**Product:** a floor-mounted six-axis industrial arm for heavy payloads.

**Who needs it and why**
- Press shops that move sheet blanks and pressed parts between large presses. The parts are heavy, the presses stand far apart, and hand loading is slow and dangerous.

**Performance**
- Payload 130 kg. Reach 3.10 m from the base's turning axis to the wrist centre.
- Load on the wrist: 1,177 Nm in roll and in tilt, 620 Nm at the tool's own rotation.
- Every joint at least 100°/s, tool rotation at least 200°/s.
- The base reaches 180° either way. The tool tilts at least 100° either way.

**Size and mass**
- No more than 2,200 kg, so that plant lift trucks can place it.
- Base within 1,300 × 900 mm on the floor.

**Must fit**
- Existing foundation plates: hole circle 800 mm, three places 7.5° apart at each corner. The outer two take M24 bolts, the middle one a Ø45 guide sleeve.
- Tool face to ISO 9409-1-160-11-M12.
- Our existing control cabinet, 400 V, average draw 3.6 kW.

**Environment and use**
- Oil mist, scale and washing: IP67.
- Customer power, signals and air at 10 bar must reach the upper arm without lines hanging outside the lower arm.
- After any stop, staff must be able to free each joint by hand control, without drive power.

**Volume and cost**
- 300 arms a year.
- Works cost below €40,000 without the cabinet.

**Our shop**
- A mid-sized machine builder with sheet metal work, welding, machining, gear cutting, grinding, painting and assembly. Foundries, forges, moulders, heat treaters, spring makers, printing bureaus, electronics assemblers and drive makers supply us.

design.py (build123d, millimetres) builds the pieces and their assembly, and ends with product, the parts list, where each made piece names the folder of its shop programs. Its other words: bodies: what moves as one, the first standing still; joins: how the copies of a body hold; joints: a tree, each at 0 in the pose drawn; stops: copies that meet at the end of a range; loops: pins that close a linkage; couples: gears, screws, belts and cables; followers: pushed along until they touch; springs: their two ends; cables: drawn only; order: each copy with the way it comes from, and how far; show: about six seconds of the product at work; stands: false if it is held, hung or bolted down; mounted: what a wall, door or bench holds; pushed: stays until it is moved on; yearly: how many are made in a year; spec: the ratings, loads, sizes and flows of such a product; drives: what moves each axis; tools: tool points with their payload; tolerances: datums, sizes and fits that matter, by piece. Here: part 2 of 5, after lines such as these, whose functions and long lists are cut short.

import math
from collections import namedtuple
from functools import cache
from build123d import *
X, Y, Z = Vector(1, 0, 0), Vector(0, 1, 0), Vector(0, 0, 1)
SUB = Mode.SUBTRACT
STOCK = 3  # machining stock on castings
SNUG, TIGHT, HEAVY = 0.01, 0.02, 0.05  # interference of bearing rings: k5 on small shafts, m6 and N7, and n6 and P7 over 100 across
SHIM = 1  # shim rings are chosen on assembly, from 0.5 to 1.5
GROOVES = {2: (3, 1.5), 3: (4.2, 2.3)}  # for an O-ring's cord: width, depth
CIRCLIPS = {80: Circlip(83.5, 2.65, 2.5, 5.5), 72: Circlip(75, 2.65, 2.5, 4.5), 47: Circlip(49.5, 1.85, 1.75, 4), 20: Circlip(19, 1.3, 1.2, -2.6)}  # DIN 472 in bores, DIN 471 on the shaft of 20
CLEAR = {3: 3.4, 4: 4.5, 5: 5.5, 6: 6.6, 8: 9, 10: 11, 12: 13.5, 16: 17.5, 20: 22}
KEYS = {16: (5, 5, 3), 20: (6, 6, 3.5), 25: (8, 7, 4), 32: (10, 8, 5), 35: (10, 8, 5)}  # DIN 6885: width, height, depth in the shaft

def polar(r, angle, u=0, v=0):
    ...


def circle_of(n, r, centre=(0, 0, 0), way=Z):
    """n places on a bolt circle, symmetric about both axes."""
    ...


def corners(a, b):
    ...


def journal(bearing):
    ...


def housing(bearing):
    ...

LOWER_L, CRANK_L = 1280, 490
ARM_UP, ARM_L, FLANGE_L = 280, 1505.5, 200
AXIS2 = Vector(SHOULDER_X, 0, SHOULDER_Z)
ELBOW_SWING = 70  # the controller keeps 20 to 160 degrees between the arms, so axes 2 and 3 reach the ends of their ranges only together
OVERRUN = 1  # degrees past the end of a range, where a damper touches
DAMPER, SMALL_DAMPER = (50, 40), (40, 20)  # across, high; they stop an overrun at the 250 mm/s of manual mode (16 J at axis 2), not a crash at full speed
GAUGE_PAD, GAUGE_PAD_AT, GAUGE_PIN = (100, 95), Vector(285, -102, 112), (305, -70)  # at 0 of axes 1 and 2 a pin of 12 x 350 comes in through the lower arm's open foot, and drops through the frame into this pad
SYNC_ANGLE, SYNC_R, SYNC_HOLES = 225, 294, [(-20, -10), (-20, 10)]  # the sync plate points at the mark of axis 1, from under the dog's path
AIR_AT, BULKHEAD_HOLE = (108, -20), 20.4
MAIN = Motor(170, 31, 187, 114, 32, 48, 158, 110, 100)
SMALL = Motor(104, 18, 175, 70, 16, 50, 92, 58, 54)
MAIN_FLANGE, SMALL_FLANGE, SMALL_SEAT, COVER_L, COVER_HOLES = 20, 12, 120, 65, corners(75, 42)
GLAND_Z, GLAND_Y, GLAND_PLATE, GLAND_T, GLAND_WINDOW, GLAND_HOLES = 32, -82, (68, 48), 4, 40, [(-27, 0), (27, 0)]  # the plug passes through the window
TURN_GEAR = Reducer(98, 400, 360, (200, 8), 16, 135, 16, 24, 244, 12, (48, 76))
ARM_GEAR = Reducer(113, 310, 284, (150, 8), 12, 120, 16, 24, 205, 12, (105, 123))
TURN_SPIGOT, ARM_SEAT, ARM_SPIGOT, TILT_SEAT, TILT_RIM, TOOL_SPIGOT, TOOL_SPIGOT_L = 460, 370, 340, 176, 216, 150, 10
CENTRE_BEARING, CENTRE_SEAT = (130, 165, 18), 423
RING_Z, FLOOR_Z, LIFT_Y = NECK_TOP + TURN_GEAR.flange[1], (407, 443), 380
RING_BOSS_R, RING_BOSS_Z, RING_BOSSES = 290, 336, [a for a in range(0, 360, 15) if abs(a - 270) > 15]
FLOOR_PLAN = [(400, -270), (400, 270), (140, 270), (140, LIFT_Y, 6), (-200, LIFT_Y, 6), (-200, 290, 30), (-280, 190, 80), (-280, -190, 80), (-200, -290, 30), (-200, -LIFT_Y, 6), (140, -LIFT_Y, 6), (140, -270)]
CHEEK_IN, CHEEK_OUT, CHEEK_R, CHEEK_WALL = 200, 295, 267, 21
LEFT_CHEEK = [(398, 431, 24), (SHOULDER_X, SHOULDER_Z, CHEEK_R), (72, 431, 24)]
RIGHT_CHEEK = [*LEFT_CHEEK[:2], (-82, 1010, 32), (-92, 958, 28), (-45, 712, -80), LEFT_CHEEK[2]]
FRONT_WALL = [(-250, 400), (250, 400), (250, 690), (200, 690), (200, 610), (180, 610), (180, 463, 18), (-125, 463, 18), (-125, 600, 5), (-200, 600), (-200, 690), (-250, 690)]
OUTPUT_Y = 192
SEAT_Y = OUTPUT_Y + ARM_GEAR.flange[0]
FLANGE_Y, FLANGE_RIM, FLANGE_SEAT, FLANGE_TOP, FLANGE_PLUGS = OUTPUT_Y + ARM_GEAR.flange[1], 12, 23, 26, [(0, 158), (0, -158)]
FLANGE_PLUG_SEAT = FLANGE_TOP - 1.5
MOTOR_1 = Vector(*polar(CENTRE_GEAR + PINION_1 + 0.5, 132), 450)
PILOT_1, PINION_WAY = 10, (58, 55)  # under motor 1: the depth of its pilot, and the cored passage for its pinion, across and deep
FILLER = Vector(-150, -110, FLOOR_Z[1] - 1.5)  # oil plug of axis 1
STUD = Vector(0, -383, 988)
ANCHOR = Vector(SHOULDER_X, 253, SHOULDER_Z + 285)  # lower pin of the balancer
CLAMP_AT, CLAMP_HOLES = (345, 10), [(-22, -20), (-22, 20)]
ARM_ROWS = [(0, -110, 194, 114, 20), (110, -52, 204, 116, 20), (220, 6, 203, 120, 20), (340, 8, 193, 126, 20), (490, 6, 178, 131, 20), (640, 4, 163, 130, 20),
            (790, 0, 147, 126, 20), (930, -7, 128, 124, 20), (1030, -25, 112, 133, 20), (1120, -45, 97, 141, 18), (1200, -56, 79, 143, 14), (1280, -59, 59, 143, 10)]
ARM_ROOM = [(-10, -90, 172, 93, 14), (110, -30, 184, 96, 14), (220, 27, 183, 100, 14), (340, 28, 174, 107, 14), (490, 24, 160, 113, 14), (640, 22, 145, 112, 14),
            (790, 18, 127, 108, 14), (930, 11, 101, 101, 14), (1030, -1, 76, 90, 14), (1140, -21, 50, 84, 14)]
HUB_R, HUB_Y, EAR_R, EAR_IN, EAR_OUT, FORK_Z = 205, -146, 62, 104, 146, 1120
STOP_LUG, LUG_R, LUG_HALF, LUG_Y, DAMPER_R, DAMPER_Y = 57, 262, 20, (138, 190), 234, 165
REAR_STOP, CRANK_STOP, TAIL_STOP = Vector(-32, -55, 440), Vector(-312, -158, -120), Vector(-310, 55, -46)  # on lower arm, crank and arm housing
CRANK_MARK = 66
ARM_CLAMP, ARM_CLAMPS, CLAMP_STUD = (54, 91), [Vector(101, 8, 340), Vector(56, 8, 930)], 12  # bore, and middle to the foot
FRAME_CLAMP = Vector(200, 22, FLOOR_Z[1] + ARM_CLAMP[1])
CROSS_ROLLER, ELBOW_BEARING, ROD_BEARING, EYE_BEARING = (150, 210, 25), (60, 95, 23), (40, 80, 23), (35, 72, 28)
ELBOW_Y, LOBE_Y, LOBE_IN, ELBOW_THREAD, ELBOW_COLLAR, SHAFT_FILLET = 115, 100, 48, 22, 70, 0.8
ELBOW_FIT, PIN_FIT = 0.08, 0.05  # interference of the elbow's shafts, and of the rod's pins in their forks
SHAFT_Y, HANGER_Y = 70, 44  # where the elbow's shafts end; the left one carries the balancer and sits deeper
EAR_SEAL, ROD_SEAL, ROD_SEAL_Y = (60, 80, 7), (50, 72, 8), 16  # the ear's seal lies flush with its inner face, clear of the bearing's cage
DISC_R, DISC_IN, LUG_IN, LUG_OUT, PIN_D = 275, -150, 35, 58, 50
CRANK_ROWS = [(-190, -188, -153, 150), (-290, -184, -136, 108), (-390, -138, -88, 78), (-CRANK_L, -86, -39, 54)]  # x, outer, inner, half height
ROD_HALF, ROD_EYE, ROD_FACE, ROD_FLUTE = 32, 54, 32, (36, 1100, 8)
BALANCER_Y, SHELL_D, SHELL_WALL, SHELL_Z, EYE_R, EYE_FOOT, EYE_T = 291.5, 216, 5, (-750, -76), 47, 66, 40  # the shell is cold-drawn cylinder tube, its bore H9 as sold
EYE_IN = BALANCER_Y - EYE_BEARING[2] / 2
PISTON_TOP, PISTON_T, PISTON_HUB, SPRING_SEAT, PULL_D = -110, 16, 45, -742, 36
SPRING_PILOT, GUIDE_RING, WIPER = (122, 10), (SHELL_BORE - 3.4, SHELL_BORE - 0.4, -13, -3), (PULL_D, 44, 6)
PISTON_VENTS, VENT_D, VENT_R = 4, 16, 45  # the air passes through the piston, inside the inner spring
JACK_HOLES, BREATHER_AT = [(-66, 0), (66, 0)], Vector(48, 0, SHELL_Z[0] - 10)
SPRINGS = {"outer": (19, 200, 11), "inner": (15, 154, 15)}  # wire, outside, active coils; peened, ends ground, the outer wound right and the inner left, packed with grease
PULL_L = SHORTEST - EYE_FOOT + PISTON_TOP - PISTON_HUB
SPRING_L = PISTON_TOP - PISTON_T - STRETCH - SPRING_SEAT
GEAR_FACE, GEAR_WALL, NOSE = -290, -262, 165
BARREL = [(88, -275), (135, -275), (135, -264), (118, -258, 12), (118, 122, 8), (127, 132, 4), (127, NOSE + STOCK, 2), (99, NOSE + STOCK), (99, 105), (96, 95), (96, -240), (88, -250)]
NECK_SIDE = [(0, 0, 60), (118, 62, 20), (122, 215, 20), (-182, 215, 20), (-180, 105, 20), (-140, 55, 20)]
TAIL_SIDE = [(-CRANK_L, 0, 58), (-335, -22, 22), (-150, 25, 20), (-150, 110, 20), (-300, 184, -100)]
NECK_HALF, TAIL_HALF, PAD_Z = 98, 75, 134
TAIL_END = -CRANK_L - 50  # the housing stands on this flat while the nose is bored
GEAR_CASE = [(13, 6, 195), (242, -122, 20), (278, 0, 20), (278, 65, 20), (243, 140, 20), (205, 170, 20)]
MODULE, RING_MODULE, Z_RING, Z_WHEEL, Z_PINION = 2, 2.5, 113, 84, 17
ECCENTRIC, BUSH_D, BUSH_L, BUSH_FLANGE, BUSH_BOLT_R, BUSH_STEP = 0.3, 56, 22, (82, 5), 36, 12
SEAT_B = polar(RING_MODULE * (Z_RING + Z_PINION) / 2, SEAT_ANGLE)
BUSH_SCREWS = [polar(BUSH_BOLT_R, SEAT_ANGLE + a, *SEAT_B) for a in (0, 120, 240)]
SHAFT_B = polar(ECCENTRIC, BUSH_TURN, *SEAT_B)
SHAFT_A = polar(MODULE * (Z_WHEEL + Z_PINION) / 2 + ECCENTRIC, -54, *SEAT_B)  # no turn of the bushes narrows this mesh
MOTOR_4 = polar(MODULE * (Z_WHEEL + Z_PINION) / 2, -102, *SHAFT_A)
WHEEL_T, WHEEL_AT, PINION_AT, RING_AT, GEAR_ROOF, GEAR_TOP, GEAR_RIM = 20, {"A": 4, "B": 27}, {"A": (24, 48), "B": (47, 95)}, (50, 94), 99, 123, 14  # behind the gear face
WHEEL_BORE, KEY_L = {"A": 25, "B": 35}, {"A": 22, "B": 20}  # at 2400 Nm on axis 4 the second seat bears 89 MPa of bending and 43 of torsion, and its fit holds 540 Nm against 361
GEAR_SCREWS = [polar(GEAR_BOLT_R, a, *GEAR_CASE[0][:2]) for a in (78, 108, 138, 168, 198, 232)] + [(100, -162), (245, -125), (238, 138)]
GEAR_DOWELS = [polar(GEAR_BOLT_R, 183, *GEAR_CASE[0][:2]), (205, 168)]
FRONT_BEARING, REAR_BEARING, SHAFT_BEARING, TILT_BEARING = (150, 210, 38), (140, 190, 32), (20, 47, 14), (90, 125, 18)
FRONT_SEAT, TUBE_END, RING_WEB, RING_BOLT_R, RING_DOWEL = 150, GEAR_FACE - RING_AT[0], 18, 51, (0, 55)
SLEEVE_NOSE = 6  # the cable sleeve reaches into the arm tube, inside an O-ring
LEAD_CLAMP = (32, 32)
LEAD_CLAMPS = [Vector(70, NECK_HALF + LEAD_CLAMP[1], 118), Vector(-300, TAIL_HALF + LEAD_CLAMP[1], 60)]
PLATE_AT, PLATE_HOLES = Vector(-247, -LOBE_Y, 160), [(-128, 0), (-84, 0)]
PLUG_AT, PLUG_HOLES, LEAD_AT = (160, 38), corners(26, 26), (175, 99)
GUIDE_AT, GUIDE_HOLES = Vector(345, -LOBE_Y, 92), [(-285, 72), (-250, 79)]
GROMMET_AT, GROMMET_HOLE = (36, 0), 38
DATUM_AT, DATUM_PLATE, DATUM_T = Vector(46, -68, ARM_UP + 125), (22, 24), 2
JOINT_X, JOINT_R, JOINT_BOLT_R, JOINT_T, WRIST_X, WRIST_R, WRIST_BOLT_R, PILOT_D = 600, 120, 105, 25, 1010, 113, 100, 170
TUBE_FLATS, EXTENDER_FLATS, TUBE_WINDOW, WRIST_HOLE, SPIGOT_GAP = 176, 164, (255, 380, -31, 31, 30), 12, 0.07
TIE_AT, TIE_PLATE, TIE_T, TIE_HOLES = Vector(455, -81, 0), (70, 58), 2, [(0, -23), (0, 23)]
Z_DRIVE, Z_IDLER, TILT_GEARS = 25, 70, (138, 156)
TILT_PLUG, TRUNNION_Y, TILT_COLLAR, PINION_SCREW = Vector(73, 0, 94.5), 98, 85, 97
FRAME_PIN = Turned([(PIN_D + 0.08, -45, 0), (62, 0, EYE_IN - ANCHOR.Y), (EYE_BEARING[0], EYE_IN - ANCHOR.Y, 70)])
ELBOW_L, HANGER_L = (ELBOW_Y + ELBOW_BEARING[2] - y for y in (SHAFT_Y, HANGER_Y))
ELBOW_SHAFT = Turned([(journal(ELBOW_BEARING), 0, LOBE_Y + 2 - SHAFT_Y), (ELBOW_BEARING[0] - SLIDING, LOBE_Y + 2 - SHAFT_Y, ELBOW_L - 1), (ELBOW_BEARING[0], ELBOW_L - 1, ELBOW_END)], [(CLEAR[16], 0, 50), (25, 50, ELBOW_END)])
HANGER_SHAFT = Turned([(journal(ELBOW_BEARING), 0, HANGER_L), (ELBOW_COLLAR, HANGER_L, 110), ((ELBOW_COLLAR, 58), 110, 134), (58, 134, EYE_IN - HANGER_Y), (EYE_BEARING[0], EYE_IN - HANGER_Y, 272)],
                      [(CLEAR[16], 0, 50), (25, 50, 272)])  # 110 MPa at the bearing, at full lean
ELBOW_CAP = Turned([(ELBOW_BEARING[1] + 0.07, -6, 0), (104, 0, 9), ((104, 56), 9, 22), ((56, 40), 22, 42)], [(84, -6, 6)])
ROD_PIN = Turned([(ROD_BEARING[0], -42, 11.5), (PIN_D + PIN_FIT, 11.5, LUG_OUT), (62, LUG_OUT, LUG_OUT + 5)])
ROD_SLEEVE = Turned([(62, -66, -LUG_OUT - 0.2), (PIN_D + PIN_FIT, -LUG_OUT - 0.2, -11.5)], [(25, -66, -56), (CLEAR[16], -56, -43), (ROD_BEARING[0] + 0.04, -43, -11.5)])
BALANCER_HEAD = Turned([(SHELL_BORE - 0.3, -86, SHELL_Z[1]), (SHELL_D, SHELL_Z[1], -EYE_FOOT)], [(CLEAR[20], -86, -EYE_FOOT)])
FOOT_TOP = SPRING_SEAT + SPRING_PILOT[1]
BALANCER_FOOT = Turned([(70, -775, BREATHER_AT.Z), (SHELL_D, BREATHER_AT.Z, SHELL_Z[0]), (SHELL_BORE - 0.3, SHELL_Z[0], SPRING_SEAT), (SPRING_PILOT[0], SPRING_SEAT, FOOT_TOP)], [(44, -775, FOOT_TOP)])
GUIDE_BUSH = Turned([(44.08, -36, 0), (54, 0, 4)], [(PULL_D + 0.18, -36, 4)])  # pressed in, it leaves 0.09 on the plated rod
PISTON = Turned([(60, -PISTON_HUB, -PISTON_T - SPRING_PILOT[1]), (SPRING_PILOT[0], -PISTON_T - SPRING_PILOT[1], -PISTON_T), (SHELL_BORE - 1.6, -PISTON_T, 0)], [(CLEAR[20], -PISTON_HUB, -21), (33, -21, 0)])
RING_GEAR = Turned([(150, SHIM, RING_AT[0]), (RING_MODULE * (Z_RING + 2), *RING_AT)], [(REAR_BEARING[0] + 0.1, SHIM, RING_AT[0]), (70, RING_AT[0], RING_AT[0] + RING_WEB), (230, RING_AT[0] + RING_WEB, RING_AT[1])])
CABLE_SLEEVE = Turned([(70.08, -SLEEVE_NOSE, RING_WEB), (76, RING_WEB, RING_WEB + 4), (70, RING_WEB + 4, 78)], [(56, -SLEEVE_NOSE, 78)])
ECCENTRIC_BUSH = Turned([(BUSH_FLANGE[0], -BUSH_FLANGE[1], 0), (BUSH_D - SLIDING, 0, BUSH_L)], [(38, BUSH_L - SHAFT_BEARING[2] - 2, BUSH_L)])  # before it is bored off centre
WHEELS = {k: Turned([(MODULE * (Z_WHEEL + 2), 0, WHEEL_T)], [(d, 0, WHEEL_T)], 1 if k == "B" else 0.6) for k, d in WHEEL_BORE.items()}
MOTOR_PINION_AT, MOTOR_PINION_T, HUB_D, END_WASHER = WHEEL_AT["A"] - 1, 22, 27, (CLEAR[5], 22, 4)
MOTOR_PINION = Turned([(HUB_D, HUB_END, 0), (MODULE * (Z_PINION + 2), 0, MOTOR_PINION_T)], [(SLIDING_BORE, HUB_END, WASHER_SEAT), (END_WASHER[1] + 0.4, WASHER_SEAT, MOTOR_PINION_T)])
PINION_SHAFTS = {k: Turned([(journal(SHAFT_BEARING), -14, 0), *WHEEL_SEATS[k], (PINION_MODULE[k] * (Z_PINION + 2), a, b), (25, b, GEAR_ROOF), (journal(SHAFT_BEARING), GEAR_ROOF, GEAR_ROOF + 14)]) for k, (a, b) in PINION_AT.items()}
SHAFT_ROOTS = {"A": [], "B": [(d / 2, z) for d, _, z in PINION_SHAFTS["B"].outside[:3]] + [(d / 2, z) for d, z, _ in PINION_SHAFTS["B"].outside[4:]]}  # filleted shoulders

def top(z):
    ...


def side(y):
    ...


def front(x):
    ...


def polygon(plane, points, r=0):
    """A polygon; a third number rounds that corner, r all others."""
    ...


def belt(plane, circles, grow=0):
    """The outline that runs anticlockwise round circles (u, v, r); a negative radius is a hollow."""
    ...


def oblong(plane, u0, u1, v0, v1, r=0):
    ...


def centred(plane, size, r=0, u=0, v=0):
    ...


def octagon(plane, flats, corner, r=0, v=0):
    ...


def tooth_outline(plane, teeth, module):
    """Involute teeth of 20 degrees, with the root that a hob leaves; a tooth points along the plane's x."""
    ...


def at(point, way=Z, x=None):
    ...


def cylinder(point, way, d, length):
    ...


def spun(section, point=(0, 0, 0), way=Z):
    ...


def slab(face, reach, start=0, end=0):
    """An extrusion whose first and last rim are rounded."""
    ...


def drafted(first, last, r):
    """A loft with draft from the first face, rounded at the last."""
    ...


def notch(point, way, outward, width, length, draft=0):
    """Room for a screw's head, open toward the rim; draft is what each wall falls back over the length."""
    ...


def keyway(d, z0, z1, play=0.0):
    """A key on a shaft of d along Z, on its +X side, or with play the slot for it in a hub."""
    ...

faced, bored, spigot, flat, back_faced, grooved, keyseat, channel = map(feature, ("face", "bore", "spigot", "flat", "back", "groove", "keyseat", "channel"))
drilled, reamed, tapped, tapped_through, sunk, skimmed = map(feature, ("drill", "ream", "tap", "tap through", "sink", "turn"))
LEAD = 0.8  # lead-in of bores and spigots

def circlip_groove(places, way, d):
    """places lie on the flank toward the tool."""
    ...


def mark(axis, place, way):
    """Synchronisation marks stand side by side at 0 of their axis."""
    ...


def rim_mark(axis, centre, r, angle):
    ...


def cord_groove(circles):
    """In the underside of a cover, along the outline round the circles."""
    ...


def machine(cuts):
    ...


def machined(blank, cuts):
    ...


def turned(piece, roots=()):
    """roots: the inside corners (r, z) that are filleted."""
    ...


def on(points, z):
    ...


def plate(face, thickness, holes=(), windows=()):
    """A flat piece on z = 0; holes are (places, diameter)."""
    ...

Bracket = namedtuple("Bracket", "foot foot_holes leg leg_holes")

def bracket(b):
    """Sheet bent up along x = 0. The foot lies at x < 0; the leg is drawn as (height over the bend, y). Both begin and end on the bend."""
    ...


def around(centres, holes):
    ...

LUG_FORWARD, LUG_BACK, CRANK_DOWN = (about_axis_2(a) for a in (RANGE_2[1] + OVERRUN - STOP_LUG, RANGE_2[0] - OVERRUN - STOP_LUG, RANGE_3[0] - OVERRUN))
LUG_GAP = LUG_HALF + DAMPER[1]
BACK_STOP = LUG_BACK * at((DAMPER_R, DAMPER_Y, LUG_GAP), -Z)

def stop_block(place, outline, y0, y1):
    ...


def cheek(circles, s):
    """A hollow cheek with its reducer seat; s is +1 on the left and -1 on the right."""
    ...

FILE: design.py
@cache
def frame_casting():
    with BuildPart() as wall:  # joins the cheeks in front and carries the stop of axis 2
        extrude(belt(side(-CHEEK_IN - 8), LEFT_CHEEK), 2 * CHEEK_IN + 16, dir=Y)
        extrude(belt(side(-300), [(u - 36, v, r) for u, v, r in LEFT_CHEEK], 1), 600, dir=Y, mode=SUB)
        extrude(polygon(front(330), FRONT_WALL), 300, dir=X, mode=Mode.INTERSECT)
        add(cylinder(AXIS2 - Y * 142, -Y, 2 * DISC_R + 16, CHEEK_IN - 142), mode=SUB)
    with BuildPart() as ledge:
        add(stop_block(LUG_FORWARD, [(200, -LUG_GAP), (300, -LUG_GAP), (232, -208)], LUG_Y[0], CHEEK_IN + 8))
        extrude(belt(side(0), LEFT_CHEEK, -1), CHEEK_OUT, dir=Y, mode=Mode.INTERSECT)
    left, right = cheek(LEFT_CHEEK, 1), cheek(RIGHT_CHEEK, -1)
    with BuildPart() as part:
        add(slab(polygon(top(FLOOR_Z[0]), FLOOR_PLAN), Z * (FLOOR_Z[1] - FLOOR_Z[0])))
        add(spun([(0, RING_Z - STOCK), (262, RING_Z - STOCK), (268, RING_Z + 10), (268, 395, 8), (276, FLOOR_Z[0] + 1), (0, FLOOR_Z[0] + 1)]))
        boss = Solid.extrude(polygon(top(RING_Z + 8), [(255, -27), (RING_BOSS_R, -18, 3), (RING_BOSS_R, 18, 3), (255, 27)]), Z * 82)
        add([Rot(0, 0, angle) * boss for angle in RING_BOSSES])
        extrude(polygon(top(RING_Z - STOCK), [(-26, -255), (-26, -LIFT_Y, 4), (26, -LIFT_Y, 4), (26, -255)]), FLOOR_Z[0] - RING_Z + STOCK + 1, dir=Z)  # dog that meets the stop lever
        add([left, right, wall.part, ledge.part])
        add(stop_block(LUG_BACK, [(200, LUG_GAP), (259, LUG_GAP), (228, 134), (185, 102)], LUG_Y[0], CHEEK_IN + 8))
        add(stop_block(CRANK_DOWN * Pos(CRANK_STOP - Z * DAMPER[1]), [(-31, 0), (31, 0), (4, -126), (-68, -98)], -CHEEK_IN - 8 - CRANK_STOP.Y, 28))
        add(slab(oblong(side(12 - CHEEK_OUT), 305, 425, 503, 521, 8), -Y * 18, end=5))  # rib beside the cable window
        add(spun([(0, 0), (56, 0), (42, 9, 8), (39, 52, 4), (33, 56), (32, 89 + STOCK), (0, 89 + STOCK)], STUD + Y * 89, -Y))
        add(slab(belt(side(ANCHOR.Y - 47), [(ANCHOR.X, ANCHOR.Z, 48), (ANCHOR.X - 78, ANCHOR.Z - 44, 6), (ANCHOR.X + 78, ANCHOR.Z - 44, 6)]), Y * (47 + STOCK)))
        add(Solid.extrude(centred(top(FLOOR_Z[1] - 1), (184, 184), 20, MOTOR_1.X, MOTOR_1.Y), Z * (MOTOR_1.Z + STOCK + 1 - FLOOR_Z[1])))
        add(slab(oblong(side(-280), 28, 62, 595, 660, 8), -Y * 22))  # pad for a cable holder
        add(spun([(0, 290), (227, 290), (227, 320), (234, 330), (234, FLOOR_Z[0] + 2, 10), (58, FLOOR_Z[0] + 2), (58, 460), (0, 460)]), mode=SUB)
        add([cylinder(MOTOR_1 - Z * (PILOT_1 - STOCK), Z, MAIN.pilot - 2 * STOCK, 20), cylinder(MOTOR_1, -Z, *PINION_WAY)], mode=SUB)
        add([cylinder(STUD - Y * 10, Y, PIN_D - 2 * STOCK, 210), cylinder(ANCHOR - Y * 60, Y, PIN_D - 2 * STOCK, 70)], mode=SUB)
    return part.part


FRAME_CUTS = [
    faced("axis 1 reducer face", (0, 0, RING_Z), -Z, 532, inner=444),
    flat("underside of the dog", (0, -322, RING_Z), -Z, (72, 136, 10)),
    bored("axis 1 reducer pilot", (0, 0, RING_Z), -Z, TURN_SPIGOT, 14),
    bored("centre gear bearing seat", (0, 0, FLOOR_Z[0] + 2), -Z, housing(CENTRE_BEARING), CENTRE_SEAT - FLOOR_Z[0] - 2),
    faced("room for the inner ring", (0, 0, CENTRE_SEAT + 1), -Z, 150, inner=100, above=1),
    flat("axis 1 motor seat", MOTOR_1, Z, (190, 190, 10)),
    bored("axis 1 motor pilot", MOTOR_1, Z, MAIN.pilot, PILOT_1),
    bored("cable tube seal", (0, 0, FLOOR_Z[1]), Z, 140, 12),
    faced("oil plug seat", FILLER, Z, 32),
    *[c for s in (1, -1) for c in (
        faced("shoulder reducer face", AXIS2 + Y * s * SEAT_Y, Y * s, 462, inner=356),
        bored("shoulder reducer seat", AXIS2 + Y * s * SEAT_Y, Y * s, ARM_SEAT, SEAT_Y - CHEEK_IN + 1),
        tapped("shoulder screws", circle_of(ARM_GEAR.screws, ARM_GEAR.screw_r, AXIS2 + Y * s * SEAT_Y, Y), Y * s, 12, 24),
        tapped("fork lift holes", [(x, s * LIFT_Y, sum(FLOOR_Z) / 2) for x in (-125, 60)], Y * s, 20, 30))],
    faced("stud face", STUD, -Y, 84),
    bored("stud seat", STUD, -Y, PIN_D, 47),
    faced("balancer pin face", ANCHOR, Y, 72),
    bored("balancer pin seat", ANCHOR, Y, PIN_D, 46),
    tapped("axis 1 reducer screws", circle_of(TURN_GEAR.screws, TURN_GEAR.screw_r, (0, 0, RING_Z)), -Z, 12, 26),
    tapped("axis 1 motor screws", circle_of(4, MAIN.bolts, MOTOR_1), Z, 12, 24),
    tapped("oil plug", FILLER, Z, 18, 12),
    drilled("oil way", FILLER - Z * 12, Z, 12, 23),
    tapped("harness bracket screws", on(around([CLAMP_AT], CLAMP_HOLES), FLOOR_Z[1]), Z, 8, 16),
    tapped("harness clamp", FRAME_CLAMP - Z * ARM_CLAMP[1], Z, 8, CLAMP_STUD + 2),
    tapped("damper", BACK_STOP.position, Plane(BACK_STOP).z_dir, 10, 18),
    tapped("cable holder", (45, -302, 627), -Y, 8, 12),
    reamed("gauge pin of axis 1", (*GAUGE_PIN, FLOOR_Z[1]), Z, 12, FLOOR_Z[1] - FLOOR_Z[0] + 1),
    mark(1, (*polar(RING_BOSS_R, SYNC_ANGLE), RING_Z + 15), Vector(polar(1, SYNC_ANGLE))),
    rim_mark(2, AXIS2 + Y * (CHEEK_IN + 14), CHEEK_R, STOP_LUG),
    rim_mark(3, AXIS2 - Y * (CHEEK_IN + 14), CHEEK_R, CRANK_MARK),
    *[tapped("holes for added stops", (*polar(RING_BOSS_R, a), RING_BOSS_Z), Vector(*polar(1, a)), 12, 20) for a in RING_BOSSES],
]


def make_frame():
    return machined(frame_casting(), FRAME_CUTS)


@cache
def shoulder_flange_casting():
    with BuildPart() as part:
        revolve(polygon(Plane.XZ, [(54.6, 6), (ARM_SPIGOT / 2 - STOCK, 6, 3), (ARM_SPIGOT / 2 - STOCK + 0.3, -STOCK), (222, -STOCK), (221.6, FLANGE_RIM + 2, 2), (193, FLANGE_RIM + 2, 3), (187, FLANGE_TOP, 5), (54, FLANGE_TOP)]), Axis.Z)
    return part.part


SHOULDER_FLANGE_CUTS = [
    faced("joint face", (0, 0, 0), -Z, 450, inner=324),
    bored("reducer pilot", (0, 0, 0), -Z, ARM_SPIGOT, 6),
    faced("screw seats", circle_of(ARM_GEAR.screws, ARM_GEAR.screw_r, (0, 0, FLANGE_RIM)), Z, 20, above=3),
    faced("motor seat", (0, 0, FLANGE_SEAT), Z, 246, inner=100),
    bored("motor pilot", (0, 0, FLANGE_SEAT), Z, MAIN.pilot, FLANGE_SEAT + 1),
    drilled("flange screws", circle_of(ARM_GEAR.screws, ARM_GEAR.screw_r, (0, 0, FLANGE_RIM)), Z, CLEAR[12], FLANGE_RIM + 1),
    tapped_through("motor screws", circle_of(4, MAIN.bolts, (0, 0, FLANGE_SEAT)), Z, 12, FLANGE_SEAT),
    faced("plug seats", on(FLANGE_PLUGS, FLANGE_PLUG_SEAT), Z, 28),
    tapped_through("oil plugs", on(FLANGE_PLUGS, FLANGE_PLUG_SEAT), Z, 18, FLANGE_SEAT),
]


def make_shoulder_flange():
    return machined(shoulder_flange_casting(), SHOULDER_FLANGE_CUTS)


@cache
def motor_cover_casting():
    with BuildPart() as part:
        add(drafted(octagon(top(-STOCK), MAIN.side, MAIN.corner, 12), octagon(top(COVER_L), MAIN.side - 3, MAIN.corner - 1, 12), 7))
        add(spun([(0, -5), (74, -5), (72, COVER_L - 8, 8), (0, COVER_L - 8)]), mode=SUB)
    return part.part


MOTOR_COVER_CUTS = [
    faced("joint face", (0, 0, 0), -Z, 210, inner=130),
    sunk("screw heads", on(COVER_HOLES, COVER_L), Z, 11, 27),
    drilled("screws", on(COVER_HOLES, 0), -Z, CLEAR[6], COVER_L - 26),
    flat("gland seat", (0, GLAND_Y, GLAND_Z), -Y, (GLAND_PLATE[0] + 4, GLAND_PLATE[1] + 2, 10)),
    sunk("gland window", (0, GLAND_Y, GLAND_Z), -Y, GLAND_WINDOW, 14),
    tapped("gland screws", [(u, GLAND_Y, GLAND_Z) for u, _ in GLAND_HOLES], -Y, 5, 9.5),
]


def make_motor_cover():
    return machined(motor_cover_casting(), MOTOR_COVER_CUTS)


def make_frame_pin():
    return turned(FRAME_PIN)


HARNESS_BRACKET = Bracket([(0, 34), (-36, 34, 5), (-36, -34, 5), (0, -34)], [(CLAMP_HOLES, CLEAR[8])], [(0, -34), (62, -34, 5), (62, 34, 5), (0, 34)], [(around([(40, 0)], corners(9, 18)), 7)])


def make_harness_bracket():
    return bracket(HARNESS_BRACKET)


# ======== Lower arm, crank and rod, from axis 2
def arm_loft(rows):
    return Solid.make_loft([oblong(top(z), rear, fore, -half, half, r).outer_wire() for z, rear, fore, half, r in rows])


LUG_FACE = Rot(0, -STOP_LUG, 0) * at((DAMPER_R, DAMPER_Y, -LUG_HALF), -Z)
TAIL_DAMPERS = [Pos(0, 0, LOWER_L) * Rot(0, -ELBOW_SWING - OVERRUN, 0) * Pos(TAIL_STOP.X, s * TAIL_STOP.Y, TAIL_STOP.Z - SMALL_DAMPER[1]) for s in (1, -1)]


@cache
def lower_arm_casting():
    scoop = Plane((128, 0, 900), x_dir=Y, z_dir=X.rotate(Axis.Y, -14.5))
    with BuildPart() as part:
        add(arm_loft(ARM_ROWS))
        add(spun([(0, 58), (HUB_R, 58, 10), (HUB_R, 122, 10), (186, 132, 6), (186, 160, 6), (200, 168, 4), (200, OUTPUT_Y + STOCK), (0, OUTPUT_Y + STOCK)], way=Y))
        add(spun([(0, 100), (HUB_R - 12, 100, 6), (HUB_R - 12, 120), (HUB_R, 130, 4), (HUB_R, STOCK - HUB_Y), (0, STOCK - HUB_Y)], way=-Y))
        for s in (1, -1):
            add(spun([(0, 90), (EAR_R, 90), (EAR_R, EAR_OUT - 1, 5), (56, EAR_OUT - 1), (55, EAR_OUT + STOCK), (0, EAR_OUT + STOCK)], (0, 0, LOWER_L), Y * s))
        add(stop_block(Rot(0, -STOP_LUG, 0), [(170, -LUG_HALF), (LUG_R, -LUG_HALF), (LUG_R, LUG_HALF), (170, LUG_HALF)], *LUG_Y))
        add([p * spun([(0, -42), (28, -42), (22, 0), (0, 0)]) for p in TAIL_DAMPERS])
        add(slab(polygon(side(-112), [(20, 270), (-20, 296, 6), (-20, 322, 6), (20, 400)]), Y * 62))
        add(spun([(0, 0), (26, 0), (32, 50), (0, 50)], REAR_STOP, X))
        add(Solid.make_loft([oblong(scoop.offset(d), -78 - d / 2, 78 + d / 2, 10 - d, 320, 62).outer_wire() for d in (0, 45)]), mode=SUB)
        extrude(oblong(front(-120), -EAR_IN, EAR_IN, FORK_Z, 1420, 24), 300, dir=X, mode=SUB)
        add(arm_loft(ARM_ROOM), mode=SUB)
        add([spun([(0, 0), (11, 0), (15, 14), (0, 14)], p + Y * ARM_CLAMP[1], Y) for p in ARM_CLAMPS])  # bosses for the harness clamps
        extrude(oblong(front(100), -99, 57, -60, 82, 22), 140, dir=X, mode=SUB)  # the harness comes in here
        extrude(oblong(front(-45), -42, 42, -40, 62, 16), 90, dir=-X, mode=SUB)  # room for the rod
        add(spun([(0, -170), (94, -170), (94, 40), (104, 50), (104, 86), (160, 86, 12), (160, 154, 12), (60, 154), (60, 200), (0, 200)], way=Y), mode=SUB)
        add(cylinder((0, -160, LOWER_L), Y, EAR_SEAL[1] - 2 * STOCK, 320), mode=SUB)
    return part.part

LOWER_ARM_CUTS = [
    faced("reducer face", (0, OUTPUT_Y, 0), Y, 406, inner=110),
    bored("reducer pilot", (0, OUTPUT_Y, 0), Y, ARM_GEAR.pilot[0], ARM_GEAR.pilot[1] + 1),
    faced("hub face", (0, HUB_Y, 0), -Y, 416, inner=180),
    bored("cross roller seat", (0, HUB_Y, 0), -Y, housing(CROSS_ROLLER), CROSS_ROLLER[2]),
    *[c for s in (1, -1) for c in (faced("ear face", (0, s * EAR_OUT, LOWER_L), Y * s, 118, inner=70),
                                   bored("elbow bearing seat", (0, s * EAR_OUT, LOWER_L), Y * s, housing(ELBOW_BEARING), EAR_OUT - ELBOW_Y),
                                   bored("seal seat", (0, s * ELBOW_Y, LOWER_L), Y * s, EAR_SEAL[1], ELBOW_Y - EAR_IN + 1))],
    tapped_through("reducer bolts", circle_of(ARM_GEAR.bolts, ARM_GEAR.bolt_r, (0, OUTPUT_Y, 0), Y), Y, 16, 38),
    tapped("front damper", LUG_FACE.position, Plane(LUG_FACE).z_dir, 10, 18),
    tapped("rear damper", REAR_STOP, -X, 10, 18),
    tapped("tail dampers", [p.position for p in TAIL_DAMPERS], Plane(TAIL_DAMPERS[0]).z_dir, 10, 18),
    tapped_through("harness clamps", [(p.X, 126, p.Z) for p in ARM_CLAMPS], Y, 8, 28),
    rim_mark(2, Y * (LUG_Y[1] - 10), LUG_R, STOP_LUG),
]


def make_lower_arm():
    return machined(lower_arm_casting(), LOWER_ARM_CUTS)


@cache
def crank_casting():
    pin = Vector(-CRANK_L, 0, 0)
    with BuildPart() as part:
        add(spun([(50, OUTPUT_Y + STOCK), (170, OUTPUT_Y + STOCK), (176, 186), (236, 186), (240, 191), (DISC_R, 191, 6), (DISC_R, -DISC_IN, 8), (90, -DISC_IN), (88, -HUB_Y - STOCK),
                  (78, -HUB_Y - STOCK), (78, 119), (50, 119)], way=-Y))
        loft([oblong(front(x), outer, inner, -half, half, 12) for x, outer, inner, half in CRANK_ROWS])
        add(spun([(0, 0), (27, 0), (27, 22, 10), (16, 56), (0, 56)], CRANK_STOP))
        lug = [(pin.X, 0, 57), (pin.X + 2, -72, 26), (pin.X + 52, -70, 26)]
        add(slab(belt(side(-LUG_IN), lug), -Y * 55, end=6))
        add(slab(belt(side(LUG_IN), lug), Y * (LUG_OUT + STOCK - LUG_IN)))
        extrude(oblong(side(-LUG_IN - 1), pin.X - 14, pin.X + 66, -94, -62, 12), 2 * LUG_IN + 2, dir=Y)
        add(cylinder(pin - Y * 100, Y, PIN_D - 2 * STOCK, 200), mode=SUB)
    return part.part


def pin_seats(x):
    return [c for s in (1, -1) for c in (faced("pin recess", (x, s * LUG_OUT, 0), Y * s, 72, above=56), bored("pin seat", (x, s * LUG_OUT, 0), Y * s, PIN_D, LUG_OUT - LUG_IN + 1))]


CRANK_CUTS = [
    faced("reducer face", (0, -OUTPUT_Y, 0), -Y, 350, inner=90),
    bored("reducer pilot", (0, -OUTPUT_Y, 0), -Y, ARM_GEAR.pilot[0], ARM_GEAR.pilot[1] + 1),
    faced("hub end", (0, HUB_Y + CROSS_ROLLER[2], 0), Y, 160, inner=90),
    spigot("cross roller journal", (0, HUB_Y - SHIM, 0), Y, 194, CROSS_ROLLER[2] + SHIM, journal(CROSS_ROLLER), CROSS_ROLLER[2] + SHIM + 1),
    flat("lug face", (-CRANK_L + 10, LUG_OUT, -20), Y, (160, 180, 10)),
    *pin_seats(-CRANK_L)[1:],
    tapped("damper", CRANK_STOP, -Z, 10, 18),
    rim_mark(3, Y * (DISC_IN - 26), DISC_R, CRANK_MARK),
    tapped_through("reducer bolts", circle_of(ARM_GEAR.bolts, ARM_GEAR.bolt_r, (0, -OUTPUT_Y, 0), Y), -Y, 16, OUTPUT_Y + DISC_IN),
]


def make_crank():
    return machined(crank_casting(), CRANK_CUTS)


@cache
def rod_casting():
    hollow = ROD_HALF + 300
    with BuildPart() as part:
        add(slab(belt(side(1 - ROD_HALF), [(0, 0, ROD_EYE), (hollow, 170, -300), (hollow, LOWER_L - 170, -300), (0, LOWER_L, ROD_EYE), (-hollow, LOWER_L - 170, -300), (-hollow, 170, -300)]), Y * (2 * ROD_HALF - 2), 7, 7))
        for s in (1, -1):
            width, length, depth = ROD_FLUTE
            add(drafted(*(centred(side(s * (ROD_HALF - d)), (width - d, length - d), 12, 0, LOWER_L / 2) for d in (0, depth + 1)), 4), mode=SUB)
        for z in (0, LOWER_L):
            add(cylinder((0, 0, z), Y, 92, ROD_FACE + STOCK))
            add(cylinder((0, -40, z), Y, ROD_SEAL[1] - 2 * STOCK, 80), mode=SUB)
    return part.part


ROD_CUTS = [faced("eye faces", [(0, ROD_FACE, z) for z in (0, LOWER_L)], Y, 100, inner=60),
            bored("bearing seats", [(0, ROD_FACE, z) for z in (0, LOWER_L)], Y, housing(ROD_BEARING), ROD_FACE + ROD_BEARING[2] / 2),
            bored("seal seats", [(0, -ROD_BEARING[2] / 2, z) for z in (0, LOWER_L)], Y, ROD_SEAL[1], ROD_SEAL_Y + ROD_SEAL[2] - ROD_BEARING[2] / 2),
            circlip_groove([(0, ROD_BEARING[2] / 2 + CIRCLIPS[80].width, z) for z in (0, LOWER_L)], Y, 80)]


def make_parallel_rod():
    return machined(rod_casting(), ROD_CUTS)


ROD_PIN_CUTS = [tapped("screw", (0, 0, ROD_PIN.outside[0][1]), -Z, 16, 28)]


def make_rod_pin():
    return machined(turned(ROD_PIN), ROD_PIN_CUTS)


def make_rod_sleeve():
    return turned(ROD_SLEEVE)


ELBOW_SHAFT_CUTS, HANGER_SHAFT_CUTS = ([tapped("extractor thread", (0, 0, shaft.outside[-1][2]), Z, 27, depth)] for shaft, depth in ((ELBOW_SHAFT, 14), (HANGER_SHAFT, 20)))


def make_elbow_shaft():
    return machined(turned(ELBOW_SHAFT), ELBOW_SHAFT_CUTS)


def make_hanger_shaft():
    return machined(turned(HANGER_SHAFT, [(journal(ELBOW_BEARING) / 2, HANGER_L), (EYE_BEARING[0] / 2, EYE_IN - HANGER_Y)]), HANGER_SHAFT_CUTS)


def make_elbow_cap():
    return turned(ELBOW_CAP)


# ======== Balancer
EYE_RING = (EYE_T + EYE_BEARING[2]) / 2
EYE = [(0, 0, EYE_R), (-36, 4 - EYE_FOOT - STOCK, 4), (36, 4 - EYE_FOOT - STOCK, 4)]
EYE_CUTS = [bored("bearing seat", (0, 0, EYE_T), Z, housing(EYE_BEARING), EYE_RING), flat("foot", (0, -EYE_FOOT, EYE_T / 2), -Y, (100, 56, 10)),
            circlip_groove((0, 0, EYE_RING + CIRCLIPS[72].width), Z, 72),
            tapped_through("stud", (0, -EYE_FOOT, EYE_T / 2), -Y, 20, 36)]


def eye_blank():
    return plate(belt(top(0), EYE), EYE_T, [([(0, 0)], 65)])


def make_balancer_eye():
    return machined(eye_blank(), EYE_CUTS)


def make_balancer_shell():
    with BuildPart() as part:
        with BuildSketch(top(SHELL_Z[0])):
            Circle(SHELL_D / 2)
            Circle(SHELL_D / 2 - SHELL_WALL, mode=SUB)
        extrude(amount=SHELL_Z[1] - SHELL_Z[0])
    return part.part


# Two screws in the head hold the piston down while the balancer is hung on or taken off. In service their holes are plugged, and it breathes through a membrane
BALANCER_HEAD_CUTS = [tapped_through("jacking screws", on(JACK_HOLES, -EYE_FOOT), Z, 12, 20)]
BALANCER_FOOT_CUTS = [tapped_through("breather", BREATHER_AT, -Z, 12, FOOT_TOP - BREATHER_AT.Z)]


def make_balancer_head():
    return machined(turned(BALANCER_HEAD), BALANCER_HEAD_CUTS)


def make_balancer_foot():
    return machined(turned(BALANCER_FOOT), BALANCER_FOOT_CUTS)


def make_guide_bush():
    return turned(GUIDE_BUSH)


PISTON_CUTS = [drilled("vents", circle_of(PISTON_VENTS, VENT_R), Z, VENT_D, PISTON_T + SPRING_PILOT[1] + 1)]


def make_piston():
    return machined(built(turned(PISTON), [ring(*GUIDE_RING)]), PISTON_CUTS)


PULL_ROD_CUTS = [tapped("piston screw", (0, 0, 0), Z, 20, 32), tapped("eye stud", (0, 0, -PULL_L), -Z, 20, 32)]


def make_pull_rod():
    return machined(cylinder((0, 0, 0), -Z, PULL_D, PULL_L), PULL_ROD_CUTS)


def make_spring(which):
    wire, outside, _ = SPRINGS[which]
    with BuildPart() as part:
        revolve(oblong(Plane.XZ, outside / 2 - wire, outside / 2, 0, SPRING_L), Axis.Z)
    return part.part


# ======== Arm housing, from the elbow
def in_case(points, x):
    return [(x, y, ARM_UP + z) for y, z in points]


def gear_case(plane, grow=0, mirrored=False):
    """The gear case's rim, flat underneath to clear the tail."""
    circles = [(-u, v, r) for u, v, r in GEAR_CASE[::-1]] if mirrored else GEAR_CASE
    return (belt(plane, circles, grow) & oblong(plane, -400, 400, -172 - grow, 300)).face()


@cache
def housing_casting():
    axis = Vector(0, 0, ARM_UP)
    with BuildPart() as room:  # in the neck, under the barrel
        add(slab(polygon(side(-78), [(-150, 66), (118, 66), (118, 200), (-182, 200), (-182, 110)], 12), Y * 156))
        add(cylinder(axis - X * 200, X, 228, 400), mode=SUB)
    with BuildPart() as part:
        add(slab(belt(side(-NECK_HALF), NECK_SIDE), Y * 2 * NECK_HALF, 9, 9))
        add(slab(belt(side(-TAIL_HALF), TAIL_SIDE), Y * 2 * TAIL_HALF, 10, 10))
        extrude(centred(front(TAIL_END - STOCK), (200, 200)), 20, dir=-X, mode=SUB)
        add(cylinder((0, -LOBE_Y - STOCK, 0), Y, 92, 2 * (LOBE_Y + STOCK)))
        add(Pos(axis) * slab(gear_case(front(GEAR_FACE - STOCK)), X * (GEAR_WALL - GEAR_FACE + STOCK), end=8))
        add(spun([(0, BARREL[0][1]), *BARREL[1:7], (0, NOSE + STOCK)], axis, X))
        add(slab(oblong(top(ARM_UP + 80), -190, 75, -62, 62, 14), Z * (PAD_Z + STOCK - 80)))  # equipment pad
        for angle in (165, 200):  # bosses for the fork lift set
            add(slab(centred(front(GEAR_WALL - 2), (50, 44), 14, *polar(128, angle, 0, ARM_UP)), X * 60, end=10))
        add(cylinder(in_case([MOTOR_4], GEAR_WALL - 2)[0], X, SMALL_SEAT - 2, 2 + STOCK))
        add([spun([(0, 110), (17, 110), (14, 121, 2), (0, 121)], axis + X * x, -Y) for x in (14, 93)])
        add(slab(oblong(top(ARM_UP + 85), -134, 64, DATUM_AT.Y, -54, 5), Z * (PAD_Z + STOCK - 85)))
        for x0, x1, z in ((-196, -101, PLATE_AT.Z), (42, 115, 168)):  # pads for the cable brackets
            extrude(oblong(side(-90), x0, x1, z - 20, z + 20, 8), LOBE_Y + STOCK - 90, dir=-Y)
        add(spun([(0, -300), (88, -300), *BARREL[:6:-1], (0, NOSE + STOCK)], axis, X), mode=SUB)
        add(room.part, mode=SUB)
        add(slab(oblong(top(-80), -135, 92, -LOBE_IN, LOBE_IN, 14), Z * 155), mode=SUB)
        extrude(oblong(front(60), -LOBE_IN, LOBE_IN, -80, 128, 20), 100, dir=X, mode=SUB)
        extrude(centred(side(-120), (128, 56), 18, -42, 104), 240, dir=Y, mode=SUB)
        extrude(polygon(side(-LUG_IN), [(-570, -70), (-400, -70), (-400, 20), (-440, 75), (-570, 75)]), 2 * LUG_IN, dir=Y, mode=SUB)
        add(slab(polygon(side(-52), [(-425, -80), (-120, -80), (-120, 100), (-175, 100), (-300, 60), (-425, 42)], 12), Y * 104), mode=SUB)
        add([Solid.extrude(centred(top(TAIL_STOP.Z), (50, 36), 6, TAIL_STOP.X, s * TAIL_STOP.Y), Z * 40) for s in (1, -1)])
        add(cylinder((0, LOBE_IN + 1, 0), -Y, 90, LOBE_IN + 1 - HANGER_Y + ELBOW_THREAD))  # boss for the hanger shaft's screw
        add([cylinder((0, s * (y + STOCK), 0), Y * s, ELBOW_BEARING[0] - 2 * STOCK, 60) for s, y in ((1, HANGER_Y), (-1, SHAFT_Y))], mode=SUB)
        add([cylinder((-CRANK_L, -100, 0), Y, PIN_D - 2 * STOCK, 200), cylinder(in_case([MOTOR_4], -300)[0], X, SMALL.pilot - 2 * STOCK, 60)], mode=SUB)
        add([cylinder(in_case([SEAT_B], x)[0], X, d, 40) for x, d in ((GEAR_FACE - 10, BUSH_D - 2 * STOCK), (GEAR_FACE + BUSH_L + STOCK, BUSH_FLANGE[0] + 4))], mode=SUB)
        add(cylinder(in_case([SHAFT_A], GEAR_FACE + SHAFT_BEARING[2] + STOCK)[0], -X, SHAFT_BEARING[1] - 2 * STOCK, 30), mode=SUB)
    return part.part


def on_bracket(origin, holes, sign):
    return [origin + Vector(sign * u, 0, v) for u, v in holes]


LOBE_FRONT = X.rotate(Axis.Y, 45)
LOBE_HOLE = LOBE_FRONT * NECK_SIDE[0][2] + LOBE_FRONT.cross(Y) * 60
HOUSING_CUTS = [
    flat("end of the tail", (TAIL_END, 0, 0), -X, (2 * TAIL_HALF + 10, 80, 10)),
    flat("gear face", (GEAR_FACE, 57, ARM_UP + 15), -X, (496, 390, 10)),
    bored("rear bearing seat", (GEAR_FACE, 0, ARM_UP), -X, housing(REAR_BEARING), REAR_BEARING[2]),
    bored("pinion bearing seat", in_case([SHAFT_A], GEAR_FACE), -X, housing(SHAFT_BEARING), SHAFT_BEARING[2]),
    bored("eccentric bush seat", in_case([SEAT_B], GEAR_FACE), -X, BUSH_D, BUSH_L + STOCK + 1),
    back_faced("seat of the bush's flange", in_case([SEAT_B], GEAR_FACE + BUSH_L), -X, BUSH_FLANGE[0] + 2, inner=BUSH_D),
    back_faced("recess for its O-ring", in_case([SEAT_B], GEAR_FACE + BUSH_L - GROOVES[2][1]), -X, BUSH_D + 2 * GROOVES[2][0], inner=BUSH_D),
    bored("motor pilot", in_case([MOTOR_4], GEAR_FACE), -X, SMALL.pilot, GEAR_WALL - GEAR_FACE + STOCK + 1),
    back_faced("motor seat", in_case([MOTOR_4], GEAR_WALL + 1), -X, SMALL_SEAT, inner=SMALL.pilot),
    faced("nose", (NOSE, 0, ARM_UP), X, 260, inner=190),
    bored("front bearing seat", (NOSE, 0, ARM_UP), X, housing(FRONT_BEARING), NOSE - FRONT_SEAT + FRONT_BEARING[2]),
    *[c for s, y in ((1, HANGER_Y), (-1, SHAFT_Y)) for c in (
        faced("lobe face", (0, s * LOBE_Y, 0), Y * s, 98),
        bored("elbow shaft seat", (0, s * LOBE_Y, 0), Y * s, journal(ELBOW_BEARING) - ELBOW_FIT, LOBE_Y - y),
        tapped_through("elbow screw", (0, s * y, 0), Y * s, 16, ELBOW_THREAD))],
    *pin_seats(-CRANK_L),
    flat("bracket pad", (-148, -LOBE_Y, PLATE_AT.Z), -Y, (110, 48, 10)),
    flat("bracket pad", (78, -LOBE_Y, 168), -Y, (88, 48, 10)),
    flat("equipment pad", (-58, 0, ARM_UP + PAD_Z), Z, (280, 140, 10)),
    tapped("equipment holes", [(-58 + u, v, ARM_UP + PAD_Z) for u, v in corners(95, 45)], Z, 12, 20),
    tapped("bracket screws", on_bracket(PLATE_AT, PLATE_HOLES, -1) + on_bracket(GUIDE_AT, GUIDE_HOLES, 1), -Y, 8, 14),
    tapped("cover screws", in_case(GEAR_SCREWS, GEAR_FACE), -X, 8, 17),
    reamed("cover dowels", in_case(GEAR_DOWELS, GEAR_FACE), -X, 8, 12),
    tapped("bush screws", in_case(BUSH_SCREWS, GEAR_FACE + BUSH_L), X, 4, 13),
    tapped("motor screws", circle_of(4, SMALL.bolts, in_case([MOTOR_4], GEAR_WALL + 1)[0], X), X, 6, 15),
    tapped("lead clamps", [p - Y * LEAD_CLAMP[1] for p in LEAD_CLAMPS], Y, 8, CLAMP_STUD + 2),
    tapped("holes in the lobes", [(LOBE_HOLE.X, s * 76, LOBE_HOLE.Z) for s in (1, -1)], LOBE_FRONT, 12, 16),
    tapped("datum plate and its spare hole", [DATUM_AT, DATUM_AT - X * 166], -Y, 5, 10),
    mark(4, (NOSE - 9, 0, ARM_UP + BARREL[5][0]), Z),
]


def make_arm_housing():
    return machined(housing_casting(), HOUSING_CUTS)


def behind(points):
    """Places in the gear case, seen from behind."""
    return [(-y, z) for y, z in points]


GEAR_ROOM = [(*p, r) for p, r in zip(behind([(0, 0), SHAFT_B, SHAFT_A, MOTOR_4]), (152, 92, 92, 45))][::-1]  # the cored wall stays 4.5 or more from every gear
GEAR_CORD = [(u, v, r + 5) for u, v, r in GEAR_ROOM[::-1]]
GEAR_PLUGS, GEAR_PLUG_SEAT, END_PLAY = [(0, 115), (0, -115)], GEAR_TOP - 1.5, 0.3
BUSH_SEAT = GEAR_ROOF + END_PLAY + BUSH_L


@cache
def gear_cover_casting():
    with BuildPart() as room:  # between the bosses of bearings and seal
        add(drafted(belt(top(-5), GEAR_ROOM[::-1]), belt(top(GEAR_TOP - 10), GEAR_ROOM[::-1], -3), 18))
        add([spun([(0, GEAR_ROOF - STOCK), (r, GEAR_ROOF - STOCK, 2), (r + 2, GEAR_TOP), (0, GEAR_TOP)], p) for p, r in zip(on(behind([SHAFT_A, SEAT_B]), 0), (31, 43))], mode=SUB)
        add(spun([(0, GEAR_TOP - 15), (53, GEAR_TOP - 15, 2), (56, GEAR_TOP), (0, GEAR_TOP)]), mode=SUB)
    with BuildPart() as part:
        loft([gear_case(top(-STOCK), 0, True), gear_case(top(GEAR_RIM), -0.5, True)])
        add(drafted(belt(top(0), GEAR_ROOM[::-1], 8), belt(top(GEAR_TOP), GEAR_ROOM[::-1], 5), 26))
        add(room.part, mode=SUB)
        add([spun([(0, GEAR_ROOF - 5), (r + 1, GEAR_ROOF - 5), (r, GEAR_TOP), (0, GEAR_TOP)], p) for p, r in zip(on(behind([(0, 0), SEAT_B]), 0), (37, BUSH_D / 2 - STOCK - 1))], mode=SUB)
    return part.part


GEAR_COVER_CUTS = [
    flat("joint face", (-57, 15, 0), -Z, (496, 390, 10)),
    faced("bearing face", on(behind([SHAFT_A]), GEAR_ROOF), -Z, 76),
    faced("bush boss", on(behind([SEAT_B]), GEAR_ROOF), -Z, 96, inner=40),
    bored("eccentric bush seat", on(behind([SEAT_B]), GEAR_ROOF), -Z, BUSH_D, BUSH_L),
    bored("pinion bearing seat", on(behind([SHAFT_A]), GEAR_ROOF), -Z, SHAFT_BEARING[1] - HEAVY, SHAFT_BEARING[2] + END_PLAY),  # tighter, as the aluminium grows when warm
    faced("room for the shaft end", on(behind([SHAFT_A]), GEAR_ROOF + SHAFT_BEARING[2] + 1), -Z, 38, above=1),
    cord_groove(GEAR_CORD),
    reamed("dowels", on(behind(GEAR_DOWELS), 0), -Z, 8, 8),
    bored("seal seat", (0, 0, GEAR_TOP), Z, 90, 10),
    faced("seat of the bush's flange", on(behind([SEAT_B]), BUSH_SEAT), Z, BUSH_FLANGE[0] + 2, inner=40),
    faced("recess for its O-ring", on(behind([SEAT_B]), BUSH_SEAT - GROOVES[2][1]), Z, BUSH_D + 2 * GROOVES[2][0], inner=40, above=2),
    tapped("bush screws", on(behind(BUSH_SCREWS), BUSH_SEAT), Z, 4, 13),
    drilled("screws", on(behind(GEAR_SCREWS), 0), -Z, CLEAR[8], GEAR_RIM + 1),
    faced("plug seats", on(GEAR_PLUGS, GEAR_PLUG_SEAT), Z, 28),
    tapped_through("oil plugs", on(GEAR_PLUGS, GEAR_PLUG_SEAT), Z, 18, 9),
]


def make_gear_cover():
    return machined(gear_cover_casting(), GEAR_COVER_CUTS)


def gear(piece, teeth, cuts=(), keyed=None, roots=()):
    """A turned blank with teeth on its largest diameter, and a keyway in its bore."""
    d, z0, z1 = max(piece.outside)
    blank = turned(piece, roots)
    gaps = Face(Wire.make_circle(d / 2 + 1, top(z0)), [tooth_outline(top(z0), teeth, d / (teeth + 2)).outer_wire()])
    with BuildPart() as part:
        add(blank)
        if keyed:
            add(keyway(keyed, *piece.inside[0][1:], 0.3), mode=SUB)
        machine(cuts)
        add(Solid.extrude(gaps, Z * (z1 - z0)), mode=SUB)
    return part.part


def key_seat(d, z, length):
    width, _, depth = KEYS[d]
    return keyseat("keyseat", (d / 2 - depth, 0, z), X, (width, length, width / 2), above=depth + 1)


RING_GEAR_CUTS = [drilled("screws", circle_of(8, RING_BOLT_R, (0, 0, RING_AT[0] + RING_WEB)), Z, CLEAR[12], RING_WEB + 1), reamed("dowel", (*RING_DOWEL, RING_AT[0] + RING_WEB), Z, 10, RING_WEB + 1)]
PINION_SHAFT_CUTS = {k: [key_seat(WHEEL_BORE[k], z + WHEEL_T - KEY_L[k] / 2 - 1, KEY_L[k])] for k, z in WHEEL_AT.items()}
DRIVE_PINION_CUTS = [key_seat(20, 60, 28), drilled("screw", (0, 0, 40), -Z, CLEAR[6], PINION_SCREW - 37), sunk("screw head", (0, 0, TILT_GEARS[1] + 1), Z, 11, TILT_GEARS[1] + 1 - PINION_SCREW)]


def make_ring_gear():
    return gear(RING_GEAR, Z_RING, RING_GEAR_CUTS)


BUSH_CUTS = [bored("bearing seat", (ECCENTRIC, 0, BUSH_L), Z, housing(SHAFT_BEARING), SHAFT_BEARING[2]),
             drilled("setting holes", on([polar(BUSH_BOLT_R, a) for a in range(0, 360, BUSH_STEP)], -BUSH_FLANGE[1]), -Z, CLEAR[4], BUSH_FLANGE[1] + 1),
             drilled("mark on the thin side", (BUSH_D / 2, 0, -BUSH_FLANGE[1]), -Z, 3, 1)]


@cache
def make_eccentric_bush():
    return machined(turned(ECCENTRIC_BUSH), BUSH_CUTS)


def make_cable_sleeve():
    return turned(CABLE_SLEEVE)


def make_wheel(which):
    return gear(WHEELS[which], Z_WHEEL, keyed=WHEEL_BORE[which])


def make_pinion_shaft(which):
    return gear(PINION_SHAFTS[which], Z_PINION, PINION_SHAFT_CUTS[which], roots=SHAFT_ROOTS[which])


def make_motor_pinion():
    return gear(MOTOR_PINION, Z_PINION, keyed=SMALL.shaft, roots=[(HUB_D / 2, 0)])


PLUG_BRACKET = Bracket([(0, 18), (-146, 18, 6), (-146, -18, 6), (0, -18)], [(PLATE_HOLES, CLEAR[8])],
                       [(0, -18), (232, -18, 5), (232, 121, 5), (78, 121, 5), (72, 18, 10), (0, 18)], [([PLUG_AT], 44), (around([PLUG_AT], PLUG_HOLES), CLEAR[4]), ([LEAD_AT], BULKHEAD_HOLE)])
CABLE_GUIDE = Bracket([(0, 32), (-168, 100, 20), (-305, 86, 8), (-300, 54, 8), (-176, 66, 20), (-50, 14, 10), (-44, -30, 5), (0, -30)], [(GUIDE_HOLES, CLEAR[8])],
                      [(0, -30), (62, -30, 5), (62, 32, 5), (0, 32)], [([GROMMET_AT], GROMMET_HOLE)])


def make_plug_bracket():
    return bracket(PLUG_BRACKET)


def make_datum_plate():
    """The calibration pendulum is pushed against it on the equipment pad."""
    return plate(centred(top(0), DATUM_PLATE, 2, 0, 4), DATUM_T, [([(0, 0)], CLEAR[5])])


def make_cable_guide():
    return bracket(CABLE_GUIDE)


# ======== Arm tube and extender, along axis 4
TUBE_JOURNALS = [(REAR_BEARING[0] / 2 - 1, TUBE_END), (journal(REAR_BEARING) / 2, TUBE_END + 1), (journal(REAR_BEARING) / 2, GEAR_FACE + 36), (72, GEAR_FACE + 42), (72, 104), (journal(FRONT_BEARING) / 2, 111),
                 (journal(FRONT_BEARING) / 2, FRONT_SEAT), (84, FRONT_SEAT), (85, FRONT_SEAT + 2), (85, NOSE + 3), (110, NOSE + 3)]

@cache
def tube_casting():
    s, end = STOCK, JOINT_X + STOCK
    with BuildPart() as part:
        add(spun([(0, TUBE_END - s), (75, TUBE_END - s), (75, 100), (78, 106), (78, FRONT_SEAT - s), (88, FRONT_SEAT - s), (88, NOSE), (108, NOSE), (108, 186, 5), (98, 194, 8), (96, 226, 20), (80, 262), (0, 262)], way=X))
        extrude(octagon(front(200), TUBE_FLATS, 54, 40), JOINT_X - JOINT_T - 198, dir=X)
        add(spun([(0, 530), (82, 530), (95, 556, 20), (95, JOINT_X - JOINT_T - s), (JOINT_R, JOINT_X - JOINT_T - s, 6), (JOINT_R, end), (0, end)], way=X))
        add(spun([(0, TUBE_END + 34), (54, TUBE_END + 34, 10), (54, 125, 20), (74, 190, 20), (74, end), (0, end)], way=X), mode=SUB)
        extrude(oblong(side(-100), *TUBE_WINDOW), 60, dir=Y, mode=SUB)
        extrude(centred(side(TIE_AT.Y), (TIE_PLATE[0] + 4, TIE_PLATE[1] + 4), 12, TIE_AT.X), 20, dir=-Y, mode=SUB)
        extrude(centred(side(-100), (58, 30), 8, TIE_AT.X), 60, dir=Y, mode=SUB)
    return part.part


JOINT_DOWEL, WRIST_DOWEL = (0, JOINT_BOLT_R), (0, WRIST_BOLT_R)
SLEEVE_RECESS = [(38, TUBE_END), (38, TUBE_END + GROOVES[2][1]), (35.2, TUBE_END + GROOVES[2][1]), (35.2, TUBE_END + SLEEVE_NOSE + 0.5), (25, TUBE_END + SLEEVE_NOSE + 0.5)]
JOINT_SEAT = (95.3, JOINT_X - JOINT_T)
TUBE_CUTS = [
    skimmed("journals", (0, 0, 0), X, [(0, TUBE_END - 5), (0, TUBE_END), *TUBE_JOURNALS, (110, TUBE_END - 5)]),
    skimmed("flange", (0, 0, 0), X, [(0, JOINT_X - 8), (80, JOINT_X - 8), (80, JOINT_X - LEAD), (80 + LEAD, JOINT_X), (125, JOINT_X), (125, JOINT_X + 5), (0, JOINT_X + 5)]),
    skimmed("screw seat", (0, 0, 0), X, [JOINT_SEAT, (JOINT_SEAT[0], JOINT_SEAT[1] - 5), (125, JOINT_SEAT[1] - 5), (125, JOINT_SEAT[1])]),
    skimmed("recess for sleeve and O-ring", (0, 0, 0), X, [(25, TUBE_END), *SLEEVE_RECESS]),
    sunk("cable way", (TUBE_END, 0, 0), -X, 50, 36),
    mark(4, (NOSE + 10, 0, 108), Z),
    tapped("ring gear screws", circle_of(8, RING_BOLT_R, (TUBE_END, 0, 0), X), -X, 12, 22),
    reamed("ring gear dowel", (TUBE_END, *RING_DOWEL), -X, 10, 14),
    drilled("flange screws", circle_of(8, JOINT_BOLT_R, (JOINT_X, 0, 0), X), X, CLEAR[12], JOINT_T + 1),
    reamed("flange dowel", (JOINT_X, *JOINT_DOWEL), X, 10, 13),
    tapped_through("tie plate screws", [TIE_AT + (u, 0, v) for u, v in TIE_HOLES], -Y, 5, 12),
]


def make_arm_tube():
    return machined(tube_casting(), TUBE_CUTS)


def make_tie_plate():
    """The wrist harness is strapped to it."""
    return plate(centred(top(0), TIE_PLATE, 10), TIE_T, [(TIE_HOLES, CLEAR[5])], [centred(top(0), (9, 4), 1, *p) for p in corners(16, 9)])


@cache
def extender_casting():
    s = STOCK
    with BuildPart() as part:
        extrude(octagon(front(JOINT_X + 10), EXTENDER_FLATS, 46, 16), 365, dir=X)
        add(spun([(0, JOINT_X - 7 - s), (83, JOINT_X - 7 - s), (83, JOINT_X - s), (JOINT_R, JOINT_X - s), (JOINT_R, JOINT_X + 32, 9), (94, JOINT_X + 34, 10), (78, JOINT_X + 66), (0, JOINT_X + 66)], way=X))
        add(spun([(0, 900), (78, 900), (92, 950, 60), (WRIST_R, 982, 14), (WRIST_R, WRIST_X + s), (88, WRIST_X + s), (88, WRIST_X + 7 + s), (0, WRIST_X + 7 + s)], way=X))
        add(spun([(0, 580), (69, 580), (69, 930), (73, 970), (73, 1030), (0, 1030)], way=X), mode=SUB)
        add([notch(p, -X, p - X * p.X, 20, 70) for p in circle_of(8, WRIST_BOLT_R, (WRIST_X - 22, 0, 0), X)], mode=SUB)
    return part.part
